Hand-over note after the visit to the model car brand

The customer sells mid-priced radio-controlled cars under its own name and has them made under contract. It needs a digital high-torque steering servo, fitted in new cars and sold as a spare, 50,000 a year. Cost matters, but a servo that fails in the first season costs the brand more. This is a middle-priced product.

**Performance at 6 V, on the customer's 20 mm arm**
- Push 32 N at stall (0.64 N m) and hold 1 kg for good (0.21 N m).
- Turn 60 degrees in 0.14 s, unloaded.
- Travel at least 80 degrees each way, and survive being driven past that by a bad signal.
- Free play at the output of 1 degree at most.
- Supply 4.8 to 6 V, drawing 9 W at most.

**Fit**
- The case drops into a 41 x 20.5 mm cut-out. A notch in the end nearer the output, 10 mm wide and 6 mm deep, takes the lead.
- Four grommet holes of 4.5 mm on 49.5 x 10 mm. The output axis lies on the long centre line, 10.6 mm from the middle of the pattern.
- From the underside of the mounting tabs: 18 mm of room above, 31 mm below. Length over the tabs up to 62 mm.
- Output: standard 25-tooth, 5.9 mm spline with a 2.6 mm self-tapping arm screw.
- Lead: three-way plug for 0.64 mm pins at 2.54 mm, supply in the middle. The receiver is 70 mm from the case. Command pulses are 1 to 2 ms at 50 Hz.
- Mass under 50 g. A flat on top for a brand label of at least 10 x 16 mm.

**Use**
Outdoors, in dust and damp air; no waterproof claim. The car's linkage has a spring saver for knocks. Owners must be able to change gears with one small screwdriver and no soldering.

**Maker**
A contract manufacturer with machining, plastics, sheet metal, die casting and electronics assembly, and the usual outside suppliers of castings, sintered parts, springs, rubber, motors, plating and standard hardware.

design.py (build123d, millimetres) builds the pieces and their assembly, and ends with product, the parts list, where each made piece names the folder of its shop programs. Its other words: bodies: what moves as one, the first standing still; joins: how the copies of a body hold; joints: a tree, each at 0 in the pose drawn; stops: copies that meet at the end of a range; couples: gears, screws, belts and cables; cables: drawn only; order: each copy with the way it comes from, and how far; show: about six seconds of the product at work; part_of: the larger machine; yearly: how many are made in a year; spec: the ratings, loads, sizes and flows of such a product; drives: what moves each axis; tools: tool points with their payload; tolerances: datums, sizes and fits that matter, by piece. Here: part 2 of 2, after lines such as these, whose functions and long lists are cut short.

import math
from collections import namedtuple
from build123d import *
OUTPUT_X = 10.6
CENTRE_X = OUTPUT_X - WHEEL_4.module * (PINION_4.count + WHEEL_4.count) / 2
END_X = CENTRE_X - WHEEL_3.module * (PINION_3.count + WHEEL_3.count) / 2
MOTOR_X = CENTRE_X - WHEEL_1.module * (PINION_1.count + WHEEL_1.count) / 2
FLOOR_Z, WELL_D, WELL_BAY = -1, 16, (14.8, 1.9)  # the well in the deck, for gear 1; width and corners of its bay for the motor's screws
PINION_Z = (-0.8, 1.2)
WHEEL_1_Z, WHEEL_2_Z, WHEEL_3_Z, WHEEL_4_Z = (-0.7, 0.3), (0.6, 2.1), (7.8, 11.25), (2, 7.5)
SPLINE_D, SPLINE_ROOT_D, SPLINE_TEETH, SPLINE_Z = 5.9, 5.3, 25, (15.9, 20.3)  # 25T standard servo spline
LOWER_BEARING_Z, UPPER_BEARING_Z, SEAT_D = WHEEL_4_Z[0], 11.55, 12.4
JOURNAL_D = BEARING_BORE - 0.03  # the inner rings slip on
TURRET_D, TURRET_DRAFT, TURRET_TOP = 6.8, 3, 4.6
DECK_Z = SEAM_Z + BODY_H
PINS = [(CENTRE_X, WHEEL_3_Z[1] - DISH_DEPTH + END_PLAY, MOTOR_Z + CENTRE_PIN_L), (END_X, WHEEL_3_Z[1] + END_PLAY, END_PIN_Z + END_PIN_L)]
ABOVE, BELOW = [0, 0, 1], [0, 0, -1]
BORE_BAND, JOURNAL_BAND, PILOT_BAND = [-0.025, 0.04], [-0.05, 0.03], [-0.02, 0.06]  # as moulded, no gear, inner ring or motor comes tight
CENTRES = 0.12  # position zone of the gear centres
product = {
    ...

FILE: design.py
    "order": [
        {"put": ["Body-1"]},
        {"put": ["Centre pin-1", "End pin-1"], "from": ABOVE, "travel": 12},
        {"group": "motor", "steps": [{"put": ["Motor-1", "Motor rotor-1"]}, {"put": ["Motor pinion-1"], "from": ABOVE, "travel": 6}]},
        {"put": ["@motor"], "from": BELOW, "travel": 25},
        {"put": ["Motor screw, thread lock-1", "Motor screw, thread lock-2"], "from": ABOVE, "travel": 12},
        {"put": ["Potentiometer-1", "Potentiometer shaft-1"], "from": BELOW, "travel": 32},
        {"put": ["Potentiometer screw-1"], "from": BELOW, "travel": 20},
        {"put": ["Control board-1"], "from": BELOW, "travel": 6},  # programmed, with the lead on it; tags and legs are soldered on its open face
        {"put": ["Strain relief-1"], "from": BELOW, "travel": 6},  # threaded onto the lead before the lead is soldered
        {"group": "first gear", "steps": [{"put": ["First pinion-1"]}, {"put": ["First gear-1"], "from": BELOW, "travel": 3}]},  # one insert moulding
        {"put": ["@first gear"], "from": ABOVE, "travel": 14},
        # Each bearing is pressed home on the bench, by its outer ring
        {"group": "output", "steps": [{"put": ["Output gear-1"]}, {"put": ["Bearing inner ring-1", "Bearing outer ring-1"], "from": BELOW, "travel": 6}]},
        {"put": ["@output"], "from": ABOVE, "travel": 12},  # with the potentiometer set to its centre, and the lug toward the lead
        {"put": ["Second gear-1"], "from": ABOVE, "travel": 20},
        {"put": ["Third gear-1"], "from": ABOVE, "travel": 18},  # then all teeth and both pins are greased
        {"group": "cover", "steps": [{"put": ["Gear cover-1"]}, {"put": ["Bearing inner ring-2", "Bearing outer ring-2"], "from": BELOW, "travel": 16}]},
        {"put": ["@cover"], "from": ABOVE, "travel": 22},
        {"put": ["Base-1"], "from": BELOW, "travel": 6},
        {"put": [f"Case screw-{k}" for k in (1, 2, 3, 4)], "from": BELOW, "travel": 30},
        {"put": ["Label-1"], "from": ABOVE, "travel": 10},
        {"put": ["Plug-1", "Plug contact-1", "Plug contact-2", "Plug contact-3"], "from": ABOVE, "travel": 10},  # comes crimped on the lead
    ],
    "show": [
        {"move": {"output": 90}, "seconds": 1.2},
        {"move": {"output": -90}, "seconds": 2},
        {"move": {"output": 45}, "seconds": 1.2},
        {"move": {"output": -45}, "seconds": 0.9},
        {"move": {"output": 0}, "seconds": 0.7},
    ],
    # The moulds' pins are cut steel-safe and corrected on first shots. Each mesh bears 0.06 of centre error in its backlash and bore play
    "tolerances": {
        "Body": {"datums": [[0, 9.5, 0], [CENTRE_X, 0, FLOOR_Z - 0.5], [OUTPUT_X + JOURNAL_D / 2, 0, LOWER_BEARING_Z + 1]], "features": [
            {"at": [CENTRE_X, 0, FLOOR_Z - 0.5], "size": BORE_BAND},
            {"at": [END_X, 0, TURRET_TOP - 1], "size": BORE_BAND, "position": CENTRES},
            {"at": [MOTOR_X, 0, FLOOR_Z - 0.4], "size": PILOT_BAND, "position": CENTRES},
            {"at": [OUTPUT_X + JOURNAL_D / 2, 0, LOWER_BEARING_Z + 1], "size": JOURNAL_BAND, "position": CENTRES}]},
        "Gear cover": {"datums": [[0, 9.4, 0], [CENTRE_X, 0, PINS[0][1] + 1], [OUTPUT_X, 0, UPPER_BEARING_Z + 1]], "features": [
            {"at": [CENTRE_X, 0, PINS[0][1] + 1], "size": BORE_BAND},
            {"at": [END_X, 0, PINS[1][1] + 1], "size": BORE_BAND, "position": CENTRES},
            {"at": [OUTPUT_X, 0, UPPER_BEARING_Z + 1], "position": CENTRES}]},
        "Output gear": {"features": [{"at": [JOURNAL_D / 2, 0, UPPER_BEARING_Z + 1], "size": JOURNAL_BAND}]},
        "Second gear": {"features": [{"at": [0, 0, WHEEL_3_Z[0]], "size": BORE_BAND}]},
        "Third gear": {"features": [{"at": [0, 0, WHEEL_3_Z[0]], "size": BORE_BAND}]},
        "Motor pinion": {"features": [{"at": [0, 0, sum(PINION_Z) / 2], "size": [0, 0.04]}]},  # the knurl bites 0.06 at least
    },
    "spec": {
        "grams": 42,
        "volts": 6,
        "watts": 9,
        "loads": [{"joint": "output", "newton_metres": 0.64}, {"on": "Output gear-1", "newtons": 32, "way": [0, 1, 0], "at": [OUTPUT_X, 0, DECK_Z + SPLINE_Z[1]]}],
    },
}
